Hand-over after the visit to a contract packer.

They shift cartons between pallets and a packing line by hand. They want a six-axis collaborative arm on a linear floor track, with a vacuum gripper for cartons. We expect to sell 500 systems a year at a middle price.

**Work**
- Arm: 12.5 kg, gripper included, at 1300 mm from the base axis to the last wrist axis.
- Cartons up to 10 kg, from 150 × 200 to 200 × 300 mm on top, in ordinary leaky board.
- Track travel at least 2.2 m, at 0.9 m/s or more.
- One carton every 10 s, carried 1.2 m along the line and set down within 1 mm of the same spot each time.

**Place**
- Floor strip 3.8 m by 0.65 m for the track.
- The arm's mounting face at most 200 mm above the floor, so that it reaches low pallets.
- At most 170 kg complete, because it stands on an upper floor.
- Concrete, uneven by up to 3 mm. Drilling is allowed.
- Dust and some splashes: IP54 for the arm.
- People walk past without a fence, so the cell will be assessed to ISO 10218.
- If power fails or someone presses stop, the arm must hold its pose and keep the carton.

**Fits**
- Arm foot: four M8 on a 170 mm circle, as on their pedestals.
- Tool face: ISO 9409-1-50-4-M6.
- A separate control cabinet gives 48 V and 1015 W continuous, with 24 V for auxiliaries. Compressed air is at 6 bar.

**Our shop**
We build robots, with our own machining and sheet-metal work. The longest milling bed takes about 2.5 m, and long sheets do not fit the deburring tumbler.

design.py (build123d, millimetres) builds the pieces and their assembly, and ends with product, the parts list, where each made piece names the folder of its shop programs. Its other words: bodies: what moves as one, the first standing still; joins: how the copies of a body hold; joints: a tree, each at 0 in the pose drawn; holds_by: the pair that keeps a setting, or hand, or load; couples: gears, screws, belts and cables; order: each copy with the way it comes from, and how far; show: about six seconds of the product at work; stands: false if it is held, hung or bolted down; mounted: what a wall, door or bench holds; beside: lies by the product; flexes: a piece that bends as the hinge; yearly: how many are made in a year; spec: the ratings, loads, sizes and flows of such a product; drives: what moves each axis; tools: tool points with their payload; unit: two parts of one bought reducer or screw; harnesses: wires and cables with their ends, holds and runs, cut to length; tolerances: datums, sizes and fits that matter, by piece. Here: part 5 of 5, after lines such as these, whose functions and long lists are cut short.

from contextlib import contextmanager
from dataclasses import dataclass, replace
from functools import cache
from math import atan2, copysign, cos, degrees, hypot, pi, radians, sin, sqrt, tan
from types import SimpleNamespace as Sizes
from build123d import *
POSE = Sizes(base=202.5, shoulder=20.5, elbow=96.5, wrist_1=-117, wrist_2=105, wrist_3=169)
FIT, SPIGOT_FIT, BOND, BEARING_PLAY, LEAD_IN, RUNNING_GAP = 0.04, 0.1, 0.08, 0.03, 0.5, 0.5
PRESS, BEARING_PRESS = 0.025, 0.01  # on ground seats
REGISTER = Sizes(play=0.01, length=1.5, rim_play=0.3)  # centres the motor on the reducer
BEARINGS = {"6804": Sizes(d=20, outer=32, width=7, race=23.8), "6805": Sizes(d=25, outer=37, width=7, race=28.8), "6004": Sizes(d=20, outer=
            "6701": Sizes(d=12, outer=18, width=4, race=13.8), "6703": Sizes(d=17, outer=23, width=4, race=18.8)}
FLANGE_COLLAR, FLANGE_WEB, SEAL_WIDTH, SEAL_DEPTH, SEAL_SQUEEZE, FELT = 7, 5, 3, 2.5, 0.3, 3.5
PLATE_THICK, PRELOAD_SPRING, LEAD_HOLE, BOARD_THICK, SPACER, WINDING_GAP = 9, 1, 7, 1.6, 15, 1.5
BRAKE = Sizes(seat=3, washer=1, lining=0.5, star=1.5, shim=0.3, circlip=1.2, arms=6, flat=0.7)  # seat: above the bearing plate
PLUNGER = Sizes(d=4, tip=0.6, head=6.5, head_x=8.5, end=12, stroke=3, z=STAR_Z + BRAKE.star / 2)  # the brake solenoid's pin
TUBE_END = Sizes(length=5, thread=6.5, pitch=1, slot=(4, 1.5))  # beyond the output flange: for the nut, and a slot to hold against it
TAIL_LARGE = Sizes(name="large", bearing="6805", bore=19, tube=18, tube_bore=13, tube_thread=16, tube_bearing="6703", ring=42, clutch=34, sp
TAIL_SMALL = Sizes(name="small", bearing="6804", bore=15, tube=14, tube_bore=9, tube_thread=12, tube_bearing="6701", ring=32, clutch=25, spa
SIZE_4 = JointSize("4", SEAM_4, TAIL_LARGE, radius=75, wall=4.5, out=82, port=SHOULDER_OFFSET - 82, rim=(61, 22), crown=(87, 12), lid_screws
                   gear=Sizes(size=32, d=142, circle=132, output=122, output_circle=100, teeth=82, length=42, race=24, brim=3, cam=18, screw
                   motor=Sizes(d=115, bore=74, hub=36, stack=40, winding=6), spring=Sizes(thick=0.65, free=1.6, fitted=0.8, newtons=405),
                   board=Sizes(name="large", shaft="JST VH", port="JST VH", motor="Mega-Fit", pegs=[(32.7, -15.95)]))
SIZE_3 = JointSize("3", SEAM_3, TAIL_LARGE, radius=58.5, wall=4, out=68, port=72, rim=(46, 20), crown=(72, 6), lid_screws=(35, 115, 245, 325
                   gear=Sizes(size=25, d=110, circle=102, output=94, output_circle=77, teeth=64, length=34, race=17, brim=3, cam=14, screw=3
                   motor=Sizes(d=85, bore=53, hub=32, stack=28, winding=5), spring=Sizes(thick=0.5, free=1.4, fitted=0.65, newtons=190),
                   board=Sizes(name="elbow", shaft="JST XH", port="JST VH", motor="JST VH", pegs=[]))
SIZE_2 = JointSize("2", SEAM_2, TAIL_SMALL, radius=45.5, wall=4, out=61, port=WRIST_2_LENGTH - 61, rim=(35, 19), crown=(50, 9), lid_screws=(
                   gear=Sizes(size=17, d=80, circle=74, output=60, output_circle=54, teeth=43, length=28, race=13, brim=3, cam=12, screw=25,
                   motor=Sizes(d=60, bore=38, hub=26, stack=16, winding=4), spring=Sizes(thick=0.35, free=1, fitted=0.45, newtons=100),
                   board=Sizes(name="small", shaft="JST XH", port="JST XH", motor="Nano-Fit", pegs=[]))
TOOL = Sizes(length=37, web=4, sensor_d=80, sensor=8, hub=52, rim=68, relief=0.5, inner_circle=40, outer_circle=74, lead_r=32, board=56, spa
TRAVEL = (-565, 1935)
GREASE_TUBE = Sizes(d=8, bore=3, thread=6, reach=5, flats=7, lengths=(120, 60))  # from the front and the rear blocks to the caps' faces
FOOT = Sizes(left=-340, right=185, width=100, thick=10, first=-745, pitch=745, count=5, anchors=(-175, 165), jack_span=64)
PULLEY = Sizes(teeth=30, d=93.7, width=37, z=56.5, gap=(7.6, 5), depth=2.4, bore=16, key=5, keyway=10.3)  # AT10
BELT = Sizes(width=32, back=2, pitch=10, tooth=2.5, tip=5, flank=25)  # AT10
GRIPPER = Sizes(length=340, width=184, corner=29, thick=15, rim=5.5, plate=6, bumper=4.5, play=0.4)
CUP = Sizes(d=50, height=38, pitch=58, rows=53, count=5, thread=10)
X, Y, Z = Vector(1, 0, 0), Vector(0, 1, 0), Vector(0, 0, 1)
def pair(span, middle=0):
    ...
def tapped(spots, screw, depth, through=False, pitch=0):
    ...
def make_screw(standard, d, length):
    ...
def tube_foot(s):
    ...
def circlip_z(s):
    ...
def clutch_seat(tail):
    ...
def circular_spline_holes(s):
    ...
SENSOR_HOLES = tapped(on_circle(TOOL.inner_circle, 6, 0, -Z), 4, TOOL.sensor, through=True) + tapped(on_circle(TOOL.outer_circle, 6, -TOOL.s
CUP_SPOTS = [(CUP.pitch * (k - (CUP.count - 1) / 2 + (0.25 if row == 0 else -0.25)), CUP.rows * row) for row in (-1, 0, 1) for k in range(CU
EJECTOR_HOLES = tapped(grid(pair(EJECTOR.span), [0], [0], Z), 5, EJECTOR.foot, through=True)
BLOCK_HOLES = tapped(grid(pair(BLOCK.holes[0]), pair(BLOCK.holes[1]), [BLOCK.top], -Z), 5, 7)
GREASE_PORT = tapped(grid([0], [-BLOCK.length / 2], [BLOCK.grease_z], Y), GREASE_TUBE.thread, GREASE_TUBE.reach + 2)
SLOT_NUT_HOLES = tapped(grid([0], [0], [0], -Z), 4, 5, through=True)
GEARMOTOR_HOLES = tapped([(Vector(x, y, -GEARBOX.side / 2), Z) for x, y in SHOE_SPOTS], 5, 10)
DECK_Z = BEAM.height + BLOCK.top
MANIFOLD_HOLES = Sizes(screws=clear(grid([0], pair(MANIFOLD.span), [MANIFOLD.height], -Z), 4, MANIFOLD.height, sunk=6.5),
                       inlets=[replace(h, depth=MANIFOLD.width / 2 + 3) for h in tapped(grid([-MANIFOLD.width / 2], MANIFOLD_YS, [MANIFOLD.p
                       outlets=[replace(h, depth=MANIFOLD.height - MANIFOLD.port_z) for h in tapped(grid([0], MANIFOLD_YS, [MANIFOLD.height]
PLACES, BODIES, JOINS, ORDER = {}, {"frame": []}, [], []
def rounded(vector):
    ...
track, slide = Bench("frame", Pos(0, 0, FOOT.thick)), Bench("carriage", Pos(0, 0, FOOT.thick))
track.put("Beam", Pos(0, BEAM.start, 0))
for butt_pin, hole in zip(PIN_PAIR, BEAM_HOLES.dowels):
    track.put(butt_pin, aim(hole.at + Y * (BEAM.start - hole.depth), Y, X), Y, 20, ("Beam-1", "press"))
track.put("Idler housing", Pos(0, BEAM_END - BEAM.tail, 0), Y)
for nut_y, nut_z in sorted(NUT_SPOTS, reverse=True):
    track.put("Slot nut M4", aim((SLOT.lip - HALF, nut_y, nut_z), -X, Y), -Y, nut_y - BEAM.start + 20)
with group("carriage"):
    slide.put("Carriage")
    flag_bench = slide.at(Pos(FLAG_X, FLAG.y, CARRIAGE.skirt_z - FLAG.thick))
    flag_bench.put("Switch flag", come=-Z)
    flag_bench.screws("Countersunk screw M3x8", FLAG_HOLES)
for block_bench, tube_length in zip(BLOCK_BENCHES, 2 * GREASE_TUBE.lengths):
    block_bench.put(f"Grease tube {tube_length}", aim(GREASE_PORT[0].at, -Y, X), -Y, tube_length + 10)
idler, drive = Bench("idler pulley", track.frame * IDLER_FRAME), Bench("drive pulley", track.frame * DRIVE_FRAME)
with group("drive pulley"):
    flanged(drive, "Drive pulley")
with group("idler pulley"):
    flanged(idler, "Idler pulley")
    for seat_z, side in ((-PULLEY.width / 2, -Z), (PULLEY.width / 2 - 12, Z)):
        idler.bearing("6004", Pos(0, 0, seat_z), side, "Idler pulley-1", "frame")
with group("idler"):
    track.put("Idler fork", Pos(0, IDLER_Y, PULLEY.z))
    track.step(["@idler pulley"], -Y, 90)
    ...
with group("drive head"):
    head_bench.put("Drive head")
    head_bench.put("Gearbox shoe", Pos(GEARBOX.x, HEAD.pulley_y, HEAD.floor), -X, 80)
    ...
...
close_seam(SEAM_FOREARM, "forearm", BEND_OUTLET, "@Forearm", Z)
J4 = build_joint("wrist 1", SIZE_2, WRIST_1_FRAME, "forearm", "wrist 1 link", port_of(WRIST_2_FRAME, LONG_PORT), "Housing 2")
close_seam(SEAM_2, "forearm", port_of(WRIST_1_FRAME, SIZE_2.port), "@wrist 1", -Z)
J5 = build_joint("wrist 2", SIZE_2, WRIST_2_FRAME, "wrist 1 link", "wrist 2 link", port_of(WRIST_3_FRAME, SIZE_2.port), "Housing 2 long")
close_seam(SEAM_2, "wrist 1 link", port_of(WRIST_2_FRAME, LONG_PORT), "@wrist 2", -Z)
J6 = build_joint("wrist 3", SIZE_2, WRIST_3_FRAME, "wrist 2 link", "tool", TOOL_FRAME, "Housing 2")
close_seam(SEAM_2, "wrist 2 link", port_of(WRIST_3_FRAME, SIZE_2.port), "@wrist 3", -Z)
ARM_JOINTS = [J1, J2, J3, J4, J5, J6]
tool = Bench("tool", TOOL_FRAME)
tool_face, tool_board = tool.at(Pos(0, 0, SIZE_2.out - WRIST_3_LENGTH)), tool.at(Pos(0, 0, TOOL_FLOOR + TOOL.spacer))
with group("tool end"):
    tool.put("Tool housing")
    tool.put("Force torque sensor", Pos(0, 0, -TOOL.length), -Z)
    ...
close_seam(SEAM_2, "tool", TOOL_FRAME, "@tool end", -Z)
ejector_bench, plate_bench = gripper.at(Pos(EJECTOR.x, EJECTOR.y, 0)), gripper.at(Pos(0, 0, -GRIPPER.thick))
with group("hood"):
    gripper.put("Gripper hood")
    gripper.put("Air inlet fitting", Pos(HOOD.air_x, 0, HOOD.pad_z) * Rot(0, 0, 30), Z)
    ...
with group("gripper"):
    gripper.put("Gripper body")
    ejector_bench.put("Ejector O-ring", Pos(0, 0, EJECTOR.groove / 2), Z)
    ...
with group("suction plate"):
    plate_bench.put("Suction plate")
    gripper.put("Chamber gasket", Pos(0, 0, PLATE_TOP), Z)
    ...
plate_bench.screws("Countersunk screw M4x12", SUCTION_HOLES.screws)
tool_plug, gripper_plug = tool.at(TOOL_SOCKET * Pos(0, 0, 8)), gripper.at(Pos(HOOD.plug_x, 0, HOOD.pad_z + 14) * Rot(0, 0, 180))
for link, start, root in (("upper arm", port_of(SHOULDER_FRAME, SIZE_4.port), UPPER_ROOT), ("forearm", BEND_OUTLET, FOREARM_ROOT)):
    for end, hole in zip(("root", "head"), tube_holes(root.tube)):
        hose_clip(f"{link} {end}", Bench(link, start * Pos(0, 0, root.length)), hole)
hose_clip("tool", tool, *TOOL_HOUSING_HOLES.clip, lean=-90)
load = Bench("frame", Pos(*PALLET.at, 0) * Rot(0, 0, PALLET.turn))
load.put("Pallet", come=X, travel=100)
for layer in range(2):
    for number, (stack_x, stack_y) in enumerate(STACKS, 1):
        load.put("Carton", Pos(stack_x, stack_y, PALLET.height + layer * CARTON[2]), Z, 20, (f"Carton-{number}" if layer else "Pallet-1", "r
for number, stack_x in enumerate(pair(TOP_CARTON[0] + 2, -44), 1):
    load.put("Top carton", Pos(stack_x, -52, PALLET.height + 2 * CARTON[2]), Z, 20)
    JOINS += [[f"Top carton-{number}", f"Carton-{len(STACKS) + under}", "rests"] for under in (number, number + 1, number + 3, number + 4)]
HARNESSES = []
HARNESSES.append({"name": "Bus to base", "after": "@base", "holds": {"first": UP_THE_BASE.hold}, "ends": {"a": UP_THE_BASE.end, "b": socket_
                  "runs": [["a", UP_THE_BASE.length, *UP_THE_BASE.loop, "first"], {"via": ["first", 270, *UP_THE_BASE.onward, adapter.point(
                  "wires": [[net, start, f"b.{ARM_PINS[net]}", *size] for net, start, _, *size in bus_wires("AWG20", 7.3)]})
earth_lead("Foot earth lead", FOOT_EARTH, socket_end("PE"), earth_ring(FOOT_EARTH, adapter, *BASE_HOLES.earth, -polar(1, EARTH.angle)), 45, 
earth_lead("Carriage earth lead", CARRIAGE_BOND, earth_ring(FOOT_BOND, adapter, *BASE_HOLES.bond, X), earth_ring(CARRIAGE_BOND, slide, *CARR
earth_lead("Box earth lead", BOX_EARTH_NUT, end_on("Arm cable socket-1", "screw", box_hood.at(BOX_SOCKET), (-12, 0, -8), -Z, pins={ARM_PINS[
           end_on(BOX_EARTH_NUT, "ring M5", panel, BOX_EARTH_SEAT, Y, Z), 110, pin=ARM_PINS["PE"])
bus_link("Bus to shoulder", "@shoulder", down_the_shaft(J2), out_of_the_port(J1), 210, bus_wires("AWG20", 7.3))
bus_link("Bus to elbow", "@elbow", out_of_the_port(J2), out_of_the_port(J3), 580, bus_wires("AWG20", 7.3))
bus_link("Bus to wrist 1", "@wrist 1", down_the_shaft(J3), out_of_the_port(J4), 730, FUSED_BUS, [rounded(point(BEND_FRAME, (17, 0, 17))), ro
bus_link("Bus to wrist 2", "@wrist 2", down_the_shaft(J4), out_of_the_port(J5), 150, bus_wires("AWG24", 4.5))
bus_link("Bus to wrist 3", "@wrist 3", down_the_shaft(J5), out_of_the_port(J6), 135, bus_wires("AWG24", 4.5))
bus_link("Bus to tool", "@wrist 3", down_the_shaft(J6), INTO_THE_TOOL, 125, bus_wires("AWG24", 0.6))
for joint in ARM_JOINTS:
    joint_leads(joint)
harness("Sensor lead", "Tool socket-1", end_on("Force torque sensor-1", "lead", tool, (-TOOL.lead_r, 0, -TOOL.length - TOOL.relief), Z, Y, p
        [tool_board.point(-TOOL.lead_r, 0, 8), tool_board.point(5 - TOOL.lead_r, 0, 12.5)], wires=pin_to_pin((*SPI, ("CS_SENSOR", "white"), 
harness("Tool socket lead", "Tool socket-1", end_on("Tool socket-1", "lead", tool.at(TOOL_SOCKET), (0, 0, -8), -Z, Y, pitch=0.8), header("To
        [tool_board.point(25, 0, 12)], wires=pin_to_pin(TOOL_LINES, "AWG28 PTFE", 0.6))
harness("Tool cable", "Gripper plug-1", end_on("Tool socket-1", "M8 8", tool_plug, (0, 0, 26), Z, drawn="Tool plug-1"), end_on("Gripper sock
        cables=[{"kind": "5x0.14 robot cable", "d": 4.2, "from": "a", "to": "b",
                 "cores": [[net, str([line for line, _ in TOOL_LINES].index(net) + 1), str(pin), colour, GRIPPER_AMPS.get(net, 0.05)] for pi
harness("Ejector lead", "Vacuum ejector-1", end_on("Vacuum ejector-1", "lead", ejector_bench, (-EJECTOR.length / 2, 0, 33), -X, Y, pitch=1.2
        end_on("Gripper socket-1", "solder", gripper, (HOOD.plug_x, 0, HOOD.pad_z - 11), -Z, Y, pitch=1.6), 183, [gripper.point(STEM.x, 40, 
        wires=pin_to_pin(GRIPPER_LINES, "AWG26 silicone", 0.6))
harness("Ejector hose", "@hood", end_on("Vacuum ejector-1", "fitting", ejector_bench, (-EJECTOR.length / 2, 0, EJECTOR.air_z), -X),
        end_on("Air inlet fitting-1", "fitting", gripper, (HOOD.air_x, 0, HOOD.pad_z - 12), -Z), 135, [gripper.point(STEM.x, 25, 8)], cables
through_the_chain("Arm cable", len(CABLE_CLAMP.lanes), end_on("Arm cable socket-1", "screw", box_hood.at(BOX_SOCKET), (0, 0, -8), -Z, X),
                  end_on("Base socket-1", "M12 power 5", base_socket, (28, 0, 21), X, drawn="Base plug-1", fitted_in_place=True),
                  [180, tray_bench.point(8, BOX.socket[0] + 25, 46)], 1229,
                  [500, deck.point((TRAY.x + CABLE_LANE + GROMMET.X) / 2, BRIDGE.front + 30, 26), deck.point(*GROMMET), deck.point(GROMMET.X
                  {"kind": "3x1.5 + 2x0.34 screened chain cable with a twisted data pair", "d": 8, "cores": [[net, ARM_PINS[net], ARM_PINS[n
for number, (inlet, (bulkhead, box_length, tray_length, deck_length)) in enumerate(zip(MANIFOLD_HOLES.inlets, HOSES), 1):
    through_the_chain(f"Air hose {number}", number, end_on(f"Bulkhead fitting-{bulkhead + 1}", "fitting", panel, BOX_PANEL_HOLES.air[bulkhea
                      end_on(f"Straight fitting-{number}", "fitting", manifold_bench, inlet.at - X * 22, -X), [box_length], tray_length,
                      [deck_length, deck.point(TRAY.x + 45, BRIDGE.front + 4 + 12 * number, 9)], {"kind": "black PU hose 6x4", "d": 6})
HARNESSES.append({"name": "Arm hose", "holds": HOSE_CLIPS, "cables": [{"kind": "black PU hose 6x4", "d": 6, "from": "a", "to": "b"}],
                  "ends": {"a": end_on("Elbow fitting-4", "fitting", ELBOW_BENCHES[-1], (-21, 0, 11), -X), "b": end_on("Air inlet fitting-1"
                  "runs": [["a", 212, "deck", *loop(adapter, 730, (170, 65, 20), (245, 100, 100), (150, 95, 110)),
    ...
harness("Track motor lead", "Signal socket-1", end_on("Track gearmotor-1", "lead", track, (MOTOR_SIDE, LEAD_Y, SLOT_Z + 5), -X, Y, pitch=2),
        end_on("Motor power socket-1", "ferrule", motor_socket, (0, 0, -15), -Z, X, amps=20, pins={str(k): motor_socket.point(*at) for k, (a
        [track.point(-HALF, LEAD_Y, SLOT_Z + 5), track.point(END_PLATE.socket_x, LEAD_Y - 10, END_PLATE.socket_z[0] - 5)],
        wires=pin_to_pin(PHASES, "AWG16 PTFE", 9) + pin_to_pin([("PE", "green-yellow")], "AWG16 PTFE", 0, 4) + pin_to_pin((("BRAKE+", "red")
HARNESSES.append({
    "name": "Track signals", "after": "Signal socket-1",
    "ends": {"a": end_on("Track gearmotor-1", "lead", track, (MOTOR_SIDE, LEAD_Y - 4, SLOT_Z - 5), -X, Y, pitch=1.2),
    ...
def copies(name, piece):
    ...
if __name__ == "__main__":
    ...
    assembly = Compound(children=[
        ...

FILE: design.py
        *copies("Cap screw M3x25", make_screw("ISO4762", 3, 25)),  # Cap screw M3x25
        *copies("Countersunk screw M3x10", make_screw("ISO10642", 3, 10)),  # Countersunk screw M3x10
        *copies("Countersunk screw M3x12", make_screw("ISO10642", 3, 12)),  # Countersunk screw M3x12
        *copies("Countersunk screw M4x10", make_screw("ISO10642", 4, 10)),  # Countersunk screw M4x10
        *copies("Cap screw M6x12", make_screw("ISO4762", 6, 12)),  # Cap screw M6x12
    ])

# ================================================================ the product
WROUGHT, EXTRUDED, CAST = "aluminium 6061-T6", "aluminium 6063-T6", "aluminium A356"
JOINT_GREY, LID_BLUE, TRACK_GREY, SHEET_GREY = "#7f8184 paint", "#86b1ec plastic", "#929596 paint", "#878b8c paint"
RATIO = 101
GUIDE = "profile rail guide size 20 with recirculating ball blocks"
GEARMOTOR = "servo gearmotor 48 V 400 W 1.27 N m 3000 rpm with absolute encoder, 1.3 N m brake and right-angle planetary gearbox 15:1"
SOLENOID = "brake solenoid 12 V 2 W with spring-extended locking pin"
BASE_CONNECTOR = "screened M12 power {}, L-coded, 5 pins, 16 A"


def made(folder, material, finish, **more):
    return {"folder": folder, "material": material, "finish": finish, **more}


def bought(what, **more):
    return {"bought": what, **more}


def motor_name(s):
    return f"frameless servo motor {s.motor.d} x {s.motor.stack}, 48 V"


def gear_name(s):
    return f"strain wave reducer size {s.gear.size}, ratio 100, high-torque hat type with crossed roller output bearing"


def lining_name(tail):
    return f"friction lining ring {tail.clutch} x {clutch_seat(tail) + 0.4} x {BRAKE.lining}, for dry slip clutches"


def shim_name(tail):
    return f"shim ring {clutch_seat(tail)} x {clutch_seat(tail) + 7} x {BRAKE.shim}, chosen from a set of 0.1 to 0.6 in steps of 0.05"


def spring_name(s):
    return f"disc spring {s.tail.clutch} x {clutch_seat(s.tail) + 0.2} x {s.spring.thick}, free height {s.spring.free}, {s.spring.newtons} N at {s.spring.fitted}"


def thin_bearing_name(size):
    return "sealed thin-section ball bearing {0}, {1.d} x {1.outer} x {1.width}".format(size, BEARINGS[size])


def female(holes):
    return [{"male": False, "d": h.tap, "pitch": h.pitch, "from": rounded(h.at), "to": rounded(h.at + h.along * h.tap_depth)} for h in holes]


def male(d, pitch, length):
    return [{"male": True, "d": d, "pitch": pitch, "from": [0, 0, 0], "to": [0, 0, -length]}]


def nut_thread(d, pitch):
    return female(tapped([(Vector(), Z)], d, 3, through=True, pitch=pitch))


def tube_thread(s):
    return [{"male": True, "d": s.tail.tube_thread, "pitch": TUBE_END.pitch, "from": [0, 0, tube_foot(s)], "to": [0, 0, tube_foot(s) + TUBE_END.thread]}]


def stator_support_tolerances(s):
    """Register, bearing seat and the plate's pilot keep the wave generator within about 0.03 of the reducer's axis."""
    register = [(s.register - REGISTER.play) / 2, 0, s.gear_back - REGISTER.length / 2]
    bores = [[(s.bearing.outer + BEARING_PLAY) / 2, 0, s.ledge_face - s.bearing.width / 2], [s.motor.d / 2 + 0.5, 0, s.plate_face + 1]]
    return {"general": "ISO 2768-mK", "datums": [[s.register / 2 + 1, 0, s.gear_back], register],
            "features": [{"at": register, "size": "h6"}, *[{"at": at, "size": "JS7", "position": 0.025} for at in bores]]}


def rotor_shaft_tolerances(s):
    """The room for the brake, from its shoulder to the circlip's flank; the shim takes up the rest of the scatter."""
    r = clutch_seat(s.tail) / 2
    return {"general": "ISO 2768-mK", "datums": [[0, r + 0.3, s.deck + BRAKE.seat], [0, (s.bearing.d + BEARING_PRESS) / 2, s.plate_face + s.bearing.width / 2]],
            "features": [{"at": [0, r - 0.25, circlip_z(s) + BRAKE.circlip], "place": 0.05}]}


def hinge(name, on, moves, bench, **more):
    return {"name": name, "type": "hinge", "on": on, "moves": moves, "at": bench.point(0, 0, 0), "axis": bench.way(Z), **more}


LINKS = ["carriage", "shoulder link", "upper arm", "forearm", "wrist 1 link", "wrist 2 link", "tool"]
ELBOW_RANGE = pair(2 * 160, POSE.elbow)  # the joint itself turns 360 each way, but beyond 160 the folded forearm runs into the shoulder
# One picking cycle: seconds, track, then the six axes from the base out.
CYCLE = [(1.6, -500, 41.5, 21.5, -2, 109.5, -15, -56),  # over the pallet
         (0.7, -500, 41.5, 17.5, -14.2, 93.3, -15, -56),  # cups on the top carton
         (0.7, -500, 41.5, 21.5, -2, 109.5, -15, -56),
         (2, 800, 82, 20, -5, 105, -15, -3),  # along the track
         (1.1, 800, 82, -6, -26.5, 57.5, -15, -3),
         (1.8, 0, 0, 0, 0, 0, 0, 0)]
RATINGS = {"4": (216, 330, 120), "3": (108, 150, 180), "2": (40, 54, 180)}  # N m rated and peak, degrees a second
# The reducers bear 281, 140 and 51 N m without end. Stretched out with the full load, shoulder and elbow hold about 275 and 135 N m, above the motors' rating

product = {
    "name": "Six-axis collaborative robot arm on a linear track, with vacuum gripper",
    "yearly": 500,
    "pieces": {
        "Beam": made("beam", EXTRUDED, TRACK_GREY),
        "Idler housing": made("idler_housing", EXTRUDED, TRACK_GREY),
        "Foot": made("foot", "mild steel S235", SHEET_GREY),
        "Beam clamp": made("beam_clamp", EXTRUDED, TRACK_GREY),
        "Tray cleat": made("tray_cleat", "mild steel S235", SHEET_GREY),
        "Slot bar": made("slot_bar", "mild steel S235", "steel"),
        "Profile rail size 20": bought(GUIDE, finish="steel", material="steel", grams=6760),
        "Ball block size 20": bought(GUIDE, finish="steel", material="steel", grams=300, threads=female(BLOCK_HOLES + GREASE_PORT)),
        **{f"Grease tube {length}": bought(f"grease extension tube M6 x {length} with funnel nipple DIN 3405", finish="blackened steel", material="steel", grams=round(0.34 * length),
                                           threads=male(GREASE_TUBE.thread, 1, GREASE_TUBE.reach)) for length in GREASE_TUBE.lengths},
        "Slot nut M4": bought("T-slot nut M4, slot 6", finish="zinc steel", material="steel", grams=5, threads=female(SLOT_NUT_HOLES)),
        "Switch plate": made("switch_plate", "aluminium 5052-H32", "aluminium"),
        "Proximity switch": bought("inductive limit and home switch 12 x 12, 4 mm range, 24 V PNP, with lead", finish="#d2c15a plastic", material="PBT", grams=20),
        "Carriage": made("carriage", EXTRUDED, TRACK_GREY),
        "Carriage keel": made("carriage_keel", EXTRUDED, "aluminium"),
        "Keel cover": made("keel_cover", "acetal (POM)", "black plastic"),
        "Switch flag": made("switch_flag", "mild steel S235", "zinc steel"),
        "Carriage cap": made("carriage_cap", "acetal (POM)", "#353c42 plastic"),
        "Belt clamp": made("belt_clamp", WROUGHT, "aluminium"),
        "Belt AT10": bought("toothed belt 32 AT10, steel-corded polyurethane", finish="black rubber", material="TPU", grams=1250),
        "Idler pulley": made("idler_pulley", WROUGHT, "aluminium"),
        "Idler fork": made("idler_fork", EXTRUDED, "aluminium"),
        "Idler spacer": made("idler_spacer", WROUGHT, "aluminium"),
        "Idler axle": made("idler_axle", "steel C45", "steel"),
        "End plate": made("end_plate", WROUGHT, TRACK_GREY),
        "Idler hood": made("idler_hood", WROUGHT, TRACK_GREY),
        "Head plate": made("head_plate", WROUGHT, TRACK_GREY),
        "Drive head": made("drive_head", EXTRUDED, TRACK_GREY),
        "Head cover": made("head_cover", WROUGHT, TRACK_GREY),
        "Bearing cover": made("bearing_cover", WROUGHT, TRACK_GREY),
        "Head strip": made("head_strip", "aluminium 5052-H32", "#272c32 paint"),
        "Gearbox shoe": made("gearbox_shoe", WROUGHT, "aluminium"),
        "Drive pulley": made("drive_pulley", WROUGHT, "aluminium"),
        "Pulley flange": made("pulley_flange", "steel DC01", "zinc steel"),
        "Track gearmotor": bought(GEARMOTOR, finish="black paint", material="steel", grams=3600, threads=female(GEARMOTOR_HOLES)),
        "Track gearmotor shaft": bought(GEARMOTOR, finish="steel", material="steel", grams=110),
        "Buffer": bought("cellular polyurethane crash buffer 70 x 23 x 30 on a steel plate, 50 J at 20 mm stroke", finish="black rubber", material="TPU", grams=46),
        "Motor power socket": bought("M23 flange socket, 6 crimp contacts, 20 A", finish="nickel", material="brass", grams=60),
        "Signal socket": bought("round panel socket, 17 pins, 3 A, with a header on its back", finish="black plastic", material="PA6", grams=20, threads=male(20, 1.5, 15)),
        "Terminal cover": made("terminal_cover", WROUGHT, TRACK_GREY),
        "Front tray": made("front_tray", "steel DC01", SHEET_GREY),
        "Rear tray": made("rear_tray", "steel DC01", SHEET_GREY),
        "Bridge": made("bridge", "steel DC01", SHEET_GREY),
        "Bridge cover": made("bridge_cover", "steel DC01", SHEET_GREY),
        "Grommet": bought("rubber grommet 8 x 16 x 2", finish="black rubber", material="rubber EPDM", grams=2),
        "Energy chain": bought("energy chain 104 x 25, pitch 46, R 75, with end brackets", finish="black plastic", material="PA6-GF30", grams=2100),
        "Cable clamp": made("cable_clamp", "acetal (POM)", "black plastic"),
        "Air manifold": made("air_manifold", WROUGHT, "#3a3f42 paint"),
        "Straight fitting": bought("push-in fitting M10x1 for 6 mm hose", finish="nickel", material="brass", grams=11, threads=male(10, 1, 6)),
        "Elbow fitting": bought("self-sealing push-in swivel elbow M10x1 for 6 mm hose", finish="nickel", material="brass", grams=18, threads=male(10, 1, 6)),
        "Box panel": made("box_panel", "steel DC01", SHEET_GREY),
        "Box hood": made("box_hood", "steel DC01", SHEET_GREY),
        "Bulkhead fitting": bought("push-in bulkhead fitting M14x1 for 6 mm hose", finish="nickel", material="brass", grams=24, threads=male(14, 1, 16)),
        "Bulkhead nut": bought("panel nut M14x1", finish="nickel", material="brass", grams=3, threads=nut_thread(14, 1)),
        "Blanking plug": bought("blanking plug M20x1.5", finish="black plastic", material="PA6", grams=4, threads=male(20, 1.5, 8)),
        "Blanking plug nut": bought("panel nut M20x1.5", finish="nickel", material="brass", grams=5, threads=nut_thread(20, 1.5)),
        "Thin nut M5": bought("serrated earthing nut M5", finish="zinc steel", material="steel", grams=1, threads=nut_thread(5, 0.8)),
        "Arm cable socket": bought("heavy-duty bulkhead socket size 6B, 16 A", finish="black paint", material="aluminium", grams=130),
        "Adapter plate": made("adapter_plate", WROUGHT, TRACK_GREY),
        "Set screw M6x10": bought("ISO4026 M6x10"),
        "Set screw M6x40": bought("ISO4026 M6x40"),
        "Lock nut M6": bought("ISO4035 M6"),
        "Set screw M8x10": bought("ISO4026 M8x10"),
        "Thread lock button screw M5x10": bought("ISO7380 M5x10"),
        "Lock nut M4": bought("serrated lock nut M4", finish="zinc steel", material="steel", grams=0.8, threads=nut_thread(4, 0.7)),
        "Lead bush": bought("nylon grommet bush 6 x 7 x 9", finish="black plastic", material="PA6", grams=0.2),
        "Dowel 8x16": bought("ISO2338 8x16"),
        "Diamond pin 8x16": bought("hardened diamond locating pin, shank 8 m6, head 8 e7", finish="steel", material="steel", grams=5),
        "Dowel 4x8": bought("ISO2338 4x8"),
        "Base": made("base", WROUGHT, "aluminium"),
        "Base socket": bought(BASE_CONNECTOR.format("panel socket"), finish="nickel", material="brass", grams=35, threads=male(16, 1.5, 26) + female(tapped([(Z * 10, -Z)], 12, 6, pitch=1))),
        "Base plug": bought(BASE_CONNECTOR.format("angled plug"), finish="black plastic", material="PA6", grams=30, threads=male(12, 1, 6)),
        "Earth screw M4x8": bought("earthing screw M4x8 with serrated head", finish="zinc steel", material="steel", grams=1.1, threads=male(4, 0.7, 8)),
        "Housing 4": made("housing_4", CAST, JOINT_GREY),
        "Lid 4": made("lid_4", "PC-ABS", LID_BLUE),
        "Lid gasket 4": made("lid_gasket_4", "rubber EPDM", "#7d8790 rubber"),
        "Seam band 4": made("seam_band_4", "rubber NBR", "black rubber"),
        "Output flange 4": made("output_flange_4", WROUGHT, "aluminium"),
        "Cable tube 4": made("cable_tube_4", WROUGHT, "aluminium", threads=tube_thread(SIZE_4)),
        "Stator support 4": made("stator_support_4", WROUGHT, "aluminium"),
        "Bearing plate 4": made("bearing_plate_4", WROUGHT, "aluminium"),
        "Rotor shaft 4": made("rotor_shaft_4", "steel C45", "steel"),
        "Encoder spider 4": made("encoder_spider_4", WROUGHT, "aluminium"),
        "Brake disc spring 4": bought(spring_name(SIZE_4), finish="blackened steel", material="spring steel", grams=2.5),
        "Output seal 4": bought(f"rotary lip ring {SIZE_4.gear.d} x 2.5", finish="black rubber", material="rubber NBR", grams=4),
        "Stator 4": bought(motor_name(SIZE_4), finish="copper", material="electrical steel", grams=1750),
        "Magnet rotor 4": bought(motor_name(SIZE_4), finish="blackened steel", material="steel", grams=560),
        "Wave generator 4": bought(gear_name(SIZE_4), finish="steel", material="steel", grams=330),
        "Flexspline 4": bought(gear_name(SIZE_4), finish="steel", material="steel", grams=190),
        "Crossed roller ring 4": bought(gear_name(SIZE_4), finish="steel", material="steel", grams=640),
        "Circular spline 4": bought(gear_name(SIZE_4), finish="steel", material="steel", grams=1150, threads=female(circular_spline_holes(SIZE_4))),
        "Housing 3": made("housing_3", CAST, JOINT_GREY),
        "Lid 3": made("lid_3", "PC-ABS", LID_BLUE),
        "Lid gasket 3": made("lid_gasket_3", "rubber EPDM", "#7d8790 rubber"),
        "Seam band 3": made("seam_band_3", "rubber NBR", "black rubber"),
        "Output flange 3": made("output_flange_3", WROUGHT, "aluminium"),
        "Cable tube 3": made("cable_tube_3", WROUGHT, "aluminium", threads=tube_thread(SIZE_3)),
        "Stator support 3": made("stator_support_3", WROUGHT, "aluminium"),
        "Bearing plate 3": made("bearing_plate_3", WROUGHT, "aluminium"),
        "Rotor shaft 3": made("rotor_shaft_3", "steel C45", "steel"),
        "Encoder spider 3": made("encoder_spider_3", WROUGHT, "aluminium"),
        "Brake disc spring 3": bought(spring_name(SIZE_3), finish="blackened steel", material="spring steel", grams=1.9),
        "Output seal 3": bought(f"rotary lip ring {SIZE_3.gear.d} x 2.5", finish="black rubber", material="rubber NBR", grams=3),
        "Stator 3": bought(motor_name(SIZE_3), finish="copper", material="electrical steel", grams=720),
        "Magnet rotor 3": bought(motor_name(SIZE_3), finish="blackened steel", material="steel", grams=260),
        "Wave generator 3": bought(gear_name(SIZE_3), finish="steel", material="steel", grams=150),
        "Flexspline 3": bought(gear_name(SIZE_3), finish="steel", material="steel", grams=85),
        "Crossed roller ring 3": bought(gear_name(SIZE_3), finish="steel", material="steel", grams=290),
        "Circular spline 3": bought(gear_name(SIZE_3), finish="steel", material="steel", grams=520, threads=female(circular_spline_holes(SIZE_3))),
        "Housing 2": made("housing_2", CAST, JOINT_GREY),
        "Housing 2 long": made("housing_2_long", CAST, JOINT_GREY),
        "Lid 2": made("lid_2", "PC-ABS", LID_BLUE),
        "Lid gasket 2": made("lid_gasket_2", "rubber EPDM", "#7d8790 rubber"),
        "Seam band 2": made("seam_band_2", "rubber NBR", "black rubber"),
        "Output flange 2": made("output_flange_2", WROUGHT, "aluminium"),
        "Cable tube 2": made("cable_tube_2", WROUGHT, "aluminium", threads=tube_thread(SIZE_2)),
        "Stator support 2": made("stator_support_2", WROUGHT, "aluminium"),
        "Bearing plate 2": made("bearing_plate_2", WROUGHT, "aluminium"),
        "Rotor shaft 2": made("rotor_shaft_2", "steel C45", "steel"),
        "Encoder spider 2": made("encoder_spider_2", WROUGHT, "aluminium"),
        "Brake disc spring 2": bought(spring_name(SIZE_2), finish="blackened steel", material="spring steel", grams=0.6),
        "Output seal 2": bought(f"rotary lip ring {SIZE_2.gear.d} x 2.5", finish="black rubber", material="rubber NBR", grams=2),
        "Stator 2": bought(motor_name(SIZE_2), finish="copper", material="electrical steel", grams=215),
        "Magnet rotor 2": bought(motor_name(SIZE_2), finish="blackened steel", material="steel", grams=75),
        "Wave generator 2": bought(gear_name(SIZE_2), finish="steel", material="steel", grams=55),
        "Flexspline 2": bought(gear_name(SIZE_2), finish="steel", material="steel", grams=45),
        "Crossed roller ring 2": bought(gear_name(SIZE_2), finish="steel", material="steel", grams=180),
        "Circular spline 2": bought(gear_name(SIZE_2), finish="steel", material="steel", grams=160, threads=female(circular_spline_holes(SIZE_2))),
        "Brake star large": made("brake_star_large", "stainless spring steel 301", "steel"),
        "Brake washer large": made("brake_washer_large", "stainless spring steel 301", "steel"),
        "Brake lining large": bought(lining_name(TAIL_LARGE), finish="#5a4634 plastic", material="bakelite", grams=0.4),
        "Drive board large": made("drive_board_large", "FR4", "green plastic"),
        "Drive board elbow": made("drive_board_elbow", "FR4", "green plastic"),
        "Preload wave spring large": bought("bearing preload wave washer 37 x 32, free height 2", finish="blackened steel", material="spring steel", grams=1),
        "Felt seal large": bought(f"felt ring {TAIL_LARGE.tube} x 25 x {FELT}", finish="grey felt", material="felt", grams=0.3),
        "Tube bush large": bought(f"nylon grommet bush for a {TAIL_LARGE.tube_bore} mm hole", finish="black plastic", material="PA6", grams=0.2),
        "Tube nut large": bought("serrated thin lock nut M16x1", finish="zinc steel", material="steel", grams=3, threads=nut_thread(TAIL_LARGE.tube_thread, TUBE_END.pitch)),
        "Brake shim large": bought(shim_name(TAIL_LARGE), finish="steel", material="spring steel", grams=0.7),
        "Circlip large": bought("circlip DIN 471 23 x 1.2", finish="blackened steel", material="spring steel", grams=1.5),
        "Motor encoder ring large": bought(f"magnetic encoder ring {TAIL_LARGE.ring} x 25, with hub", finish="blackened steel", material="steel", grams=16),
        "Output encoder ring large": bought(f"absolute magnetic encoder ring {TAIL_LARGE.ring}, 19 bit", finish="blackened steel", material="steel", grams=20),
        "Brake star small": made("brake_star_small", "stainless spring steel 301", "steel"),
        "Brake washer small": made("brake_washer_small", "stainless spring steel 301", "steel"),
        "Brake lining small": bought(lining_name(TAIL_SMALL), finish="#5a4634 plastic", material="bakelite", grams=0.2),
        "Drive board small": made("drive_board_small", "FR4", "green plastic"),
        "Preload wave spring small": bought("bearing preload wave washer 32 x 27, free height 2", finish="blackened steel", material="spring steel", grams=1),
        "Felt seal small": bought(f"felt ring {TAIL_SMALL.tube} x 20 x {FELT}", finish="grey felt", material="felt", grams=0.3),
        "Tube bush small": bought(f"nylon grommet bush for a {TAIL_SMALL.tube_bore} mm hole", finish="black plastic", material="PA6", grams=0.2),
        "Tube nut small": bought("serrated thin lock nut M12x1", finish="zinc steel", material="steel", grams=2, threads=nut_thread(TAIL_SMALL.tube_thread, TUBE_END.pitch)),
        "Brake shim small": bought(shim_name(TAIL_SMALL), finish="steel", material="spring steel", grams=0.5),
        "Circlip small": bought("circlip DIN 471 18 x 1.2", finish="blackened steel", material="spring steel", grams=1.5),
        "Motor encoder ring small": bought(f"magnetic encoder ring {TAIL_SMALL.ring} x 20, with hub", finish="blackened steel", material="steel", grams=9),
        "Output encoder ring small": bought(f"absolute magnetic encoder ring {TAIL_SMALL.ring}, 19 bit", finish="blackened steel", material="steel", grams=12),
        "Bearing 6805 outer ring": bought("BEARING 6805"),
        "Bearing 6805 inner ring": bought("BEARING 6805"),
        "Bearing 6804 outer ring": bought("BEARING 6804"),
        "Bearing 6804 inner ring": bought("BEARING 6804"),
        "Bearing 6004 outer ring": bought("BEARING 6004"),
        "Bearing 6004 inner ring": bought("BEARING 6004"),
        "Bearing 6703 outer ring": bought(thin_bearing_name("6703"), finish="steel", material="steel", grams=2.6),
        "Bearing 6703 inner ring": bought(thin_bearing_name("6703"), finish="steel", material="steel", grams=1.5),
        "Bearing 6701 outer ring": bought(thin_bearing_name("6701"), finish="steel", material="steel", grams=2),
        "Bearing 6701 inner ring": bought(thin_bearing_name("6701"), finish="steel", material="steel", grams=1.1),
        "Brake solenoid": bought(SOLENOID, finish="zinc steel", material="steel", grams=11.5),
        "Brake solenoid pin": bought(SOLENOID, finish="steel", material="steel", grams=1.7),
        "Encoder head": bought("twin encoder read head, 3.3 V SPI", finish="black plastic", material="PBT", grams=4),
        "Board spacer": bought(f"hexagon spacer M3 x {SPACER}, male and female", finish="brass", material="brass", grams=3, threads=male(3, 0.5, 6) + female(tapped([(Z * SPACER, -Z)], 3, 8))),
        "Board grommet": bought("slit strain relief grommet for a 6 mm hole in 1.6 mm", finish="black rubber", material="silicone", grams=0.2),
        "Spider grommet": bought("slit strain relief grommet for a 6 mm hole in 2.5 mm", finish="black rubber", material="silicone", grams=0.2),
        "Upper arm tube": made("upper_arm_tube", WROUGHT, "aluminium"),
        "Upper arm root": made("upper_arm_root", WROUGHT, "aluminium"),
        "Upper arm head": made("upper_arm_head", WROUGHT, "aluminium"),
        "Forearm tube": made("forearm_tube", WROUGHT, "aluminium"),
        "Forearm root": made("forearm_root", WROUGHT, "aluminium"),
        "Forearm head": made("forearm_head", WROUGHT, "aluminium"),
        "Elbow bend": made("elbow_bend", CAST, JOINT_GREY),
        "Seam band forearm": made("seam_band_forearm", "rubber NBR", "black rubber"),
        "Hose clip": bought("closed loop clamp for 6 mm hose, with stand-off foot, for an M4 screw", finish="black plastic", material="PA6", grams=1.6),
        "Tool housing": made("tool_housing", WROUGHT, "aluminium"),
        "Tool flange": made("tool_flange", WROUGHT, "aluminium"),
        "Tool seal": made("tool_seal", "foam", "black rubber"),
        "Tool board": made("tool_board", "FR4", "green plastic"),
        "Tool board spacer": bought(f"spacer sleeve 3.2 x 6 x {TOOL.spacer}", finish="brass", material="brass", grams=1.2),
        "Force torque sensor": bought("six-axis force torque sensor, 500 N and 50 N m, fivefold overload, 3.3 V SPI", finish="aluminium", material="aluminium", grams=85, threads=female(SENSOR_HOLES)),
        "Tool socket": bought("M8 panel socket, 8 pins", finish="nickel", material="brass", grams=5, threads=male(8, 1, 8) + female(tapped([(Z * 8, -Z)], 8, 4, pitch=1))),
        "Dowel 6x12": bought("ISO2338 6x12"),
        "Gripper stem": made("gripper_stem", WROUGHT, "aluminium"),
        "Gripper body": made("gripper_body", WROUGHT, "aluminium"),
        "Gripper hood": made("gripper_hood", "ABS", "#dcdce4 plastic"),
        "Round cover": made("round_cover", "PA12", "#33323a plastic"),
        "Bumper": made("bumper", "rubber EPDM", "black rubber"),
        "Suction plate": made("suction_plate", WROUGHT, "black paint"),
        "Chamber gasket": made("chamber_gasket", "rubber EPDM", "black rubber"),
        "Cup nipple": bought("cup nipple M10x1 with sealing ring and a flow valve that shuts at 15 l/min, when its cup is uncovered", finish="aluminium", material="aluminium", grams=4, threads=male(10, 1, GRIPPER.plate)),
        "Suction cup": bought("bellows suction cup 50 mm, 2.5 folds", finish="#00a067 rubber", material="silicone", grams=18),
        "Vacuum ejector": bought("multi-stage vacuum ejector, 300 l/min suction and 90 % vacuum on 105 l/min at 5 bar, with 24 V normally open air valve, blow-off valve, non-return valve, vacuum switch and silencer",
                                 finish="aluminium", material="aluminium", grams=260, threads=female(EJECTOR_HOLES)),
        "Ejector O-ring": bought("ORING 18x2"),
        "Sealing screw M5x16": bought("countersunk sealing screw M5x16, with an O-ring under its head and a thread lock patch", finish="steel", material="steel", grams=3, threads=male(5, 0.8, 16)),
        "Clinch nut M4": bought("CLINCH M4"),
        "Air inlet fitting": bought("push-in bulkhead inlet M14x1 for 6 mm hose", finish="nickel", material="brass", grams=28, threads=male(14, 1, 12)),
        "Gripper socket": bought("M12 panel socket, 5 pins", finish="nickel", material="brass", grams=12, threads=male(12, 1, 11) + female(tapped([(Z * 14, -Z)], 12, 10, pitch=1))),
        "Tool plug": bought("M8 cable plug, 8 pins", finish="black plastic", material="TPU", grams=5, threads=male(8, 1, 4)),
        "Gripper plug": bought("M12 angled cable plug, 5 pins", finish="black plastic", material="TPU", grams=12, threads=male(12, 1, 8)),
        "Gripper socket nut": bought("panel nut M12x1", finish="nickel", material="brass", grams=2, threads=nut_thread(12, 1)),
        "Tapping screw 2.9x9.5": bought("TAPPING 2.9x9.5"),
        "Pallet": bought("wooden pallet", finish="pine", material="pine", grams=2100, prop=True),
        "Carton": bought("carton", finish="#c8935f paint", material="card", grams=110, prop=True),
        "Top carton": bought("large carton", finish="#cf9d6b paint", material="card", grams=200, prop=True),
        "Cap screw M8x40": bought("ISO4762 M8x40"),
        "Button screw M5x12": bought("ISO7380 M5x12"),
        "Cap screw M5x16": bought("ISO4762 M5x16"),
        "Cap screw M5x18": bought("ISO4762 M5x18"),
        "Button screw M4x12": bought("ISO7380 M4x12"),
        "Cap screw M3x12": bought("ISO4762 M3x12"),
        "Countersunk screw M3x8": bought("ISO10642 M3x8"),

        "Countersunk screw M2.5x8": bought("ISO10642 M2.5x8"),
        "Countersunk screw M5x35": bought("ISO10642 M5x35"),
        "Countersunk screw M4x12": bought("ISO10642 M4x12"),
        "Cap screw M6x20": bought("ISO4762 M6x20"),
        "Cap screw M5x40": bought("ISO4762 M5x40"),
        "Cap screw M5x35": bought("ISO4762 M5x35"),
        "Button screw M4x16": bought("ISO7380 M4x16"),
        "Cap screw M4x50": bought("ISO4762 M4x50"),
        "Button screw M5x10": bought("ISO7380 M5x10", finish="zinc steel"),
        "Button screw M4x8": bought("ISO7380 M4x8", finish="zinc steel"),
        "Cap screw M4x30": bought("ISO4762 M4x30"),
        "Cap screw M8x20": bought("ISO4762 M8x20"),
        "Cap screw M8x35": bought("ISO4762 M8x35"),
        "Cap screw M4x35": bought("ISO4762 M4x35"),
        "Cap screw M2.5x6": bought("ISO4762 M2.5x6"),
        "Cap screw M3x8": bought("ISO4762 M3x8"),
        "Countersunk screw M5x16": bought("ISO10642 M5x16"),
        "Cap screw M4x12": bought("ISO4762 M4x12"),
        "Cap screw M3x25": bought("ISO4762 M3x25"),
        "Countersunk screw M3x10": bought("ISO10642 M3x10"),
        "Countersunk screw M3x12": bought("ISO10642 M3x12"),
        "Countersunk screw M4x10": bought("ISO10642 M4x10"),
        "Cap screw M6x12": bought("ISO4762 M6x12"),
    },
    "bodies": BODIES,
    "joins": JOINS,
    "joints": [
        {"name": "track", "type": "slide", "on": "frame", "moves": "carriage", "at": track.point(0, 0, DECK_Z), "axis": [0, 1, 0], "range": list(TRAVEL),
         "flexes": "Energy chain-1"},
        hinge("drive pulley", "frame", "drive pulley", drive),
        hinge("idler pulley", "frame", "idler pulley", idler),
        *[hinge(j.name, on, moves, j.case, range=list(ELBOW_RANGE) if j is J3 else [-360, 360]) for j, on, moves in zip(ARM_JOINTS, LINKS, LINKS[1:])],
        *[hinge(f"{j.name} rotor", j.case.body, f"{j.name} rotor", j.case) for j in ARM_JOINTS],
        *[hinge(f"{j.name} slip clutch", f"{j.name} rotor", f"{j.name} brake star", j.case, holds_by=[j.clutch["lining"], j.clutch["star"]]) for j in ARM_JOINTS],
        *[{"name": f"{j.name} brake", "type": "slide", "on": j.case.body, "moves": j.brake.body, "at": j.brake.point(PLUNGER.head_x, 0, PLUNGER.z), "axis": j.brake.way(-X),
           "range": [0, PLUNGER.stroke], "holds_by": [j.pin, j.solenoid]} for j in ARM_JOINTS],  # the coil holds the pin back, the spring holds it in
    ],
    "couples": [
        {"follows": "drive pulley", "drive": "track", "ratio": -360 / (PULLEY.teeth * BELT.pitch), "between": ["Drive pulley-1", "Belt clamp-1"], "belt": "Belt AT10-1"},
        {"follows": "idler pulley", "drive": "drive pulley", "between": ["Idler pulley-1", "Drive pulley-1"], "belt": "Belt AT10-1"},
        *[{"follows": f"{j.name} rotor", "drive": j.name, "ratio": -RATIO, "between": [j.generator, j.flexspline], "unit": True} for j in ARM_JOINTS[:2]],  # these housings turn on their outputs
        *[{"follows": f"{j.name} rotor", "drive": j.name, "ratio": RATIO, "between": [j.generator, j.spline], "unit": True} for j in ARM_JOINTS[2:]],
    ],
    "drives": [
        {"joint": "track", "by": ["Track gearmotor-1", "Track gearmotor shaft-1"], "rated": 360, "peak": 1080, "speed": 1000, "brake": True},
        *[{"joint": j.name, "by": [j.stator, j.rotor], **dict(zip(("rated", "peak", "speed"), RATINGS[j.size.name])), "brake": True} for j in ARM_JOINTS],
    ],
    "tools": [{"on": "Suction plate-1", "at": plate_bench.point(0, 0, -CUP.height), "payload_kg": 10}],  # with the gripper's 2.5 kg, the arm's rated 12.5 kg
    "tolerances": {**{f"Stator support {s.name}": stator_support_tolerances(s) for s in (SIZE_4, SIZE_3, SIZE_2)},
                   **{f"Rotor shaft {s.name}": rotor_shaft_tolerances(s) for s in (SIZE_4, SIZE_3, SIZE_2)}, "together": [["Drive head", "Bearing cover"]]},
    "harnesses": HARNESSES,
    "order": ORDER,
    "show": [
        {"move": dict(zip(["track", *[j.name for j in ARM_JOINTS]], pose)), "seconds": seconds} for seconds, *pose in CYCLE
    ],
    "stands": False,
    "mounted": [f"Foot-{k + 1}" for k in range(FOOT.count)],
    "beside": ["Pallet-1"],
    "spec": {"grams": 151000, "volts": 48, "watts": 1015, "mates": [["Tool flange-1", "PCD 50"], ["Base-1", "PCD 170"]],
             "flows": [{"of": "air", "bar": 6, "in": manifold_bench.point(*(inlet.at - X * 20)), "out": elbow.point(-19, 0, 11), "bore": 3.5}
                       for inlet, elbow in zip(MANIFOLD_HOLES.inlets, ELBOW_BENCHES)]
             + [{"of": "air", "bar": -0.75, "in": plate_bench.point(*CUP_SPOTS[0], -8), "out": ejector_bench.point(0, 0, 10), "bore": 0.5}]},
}
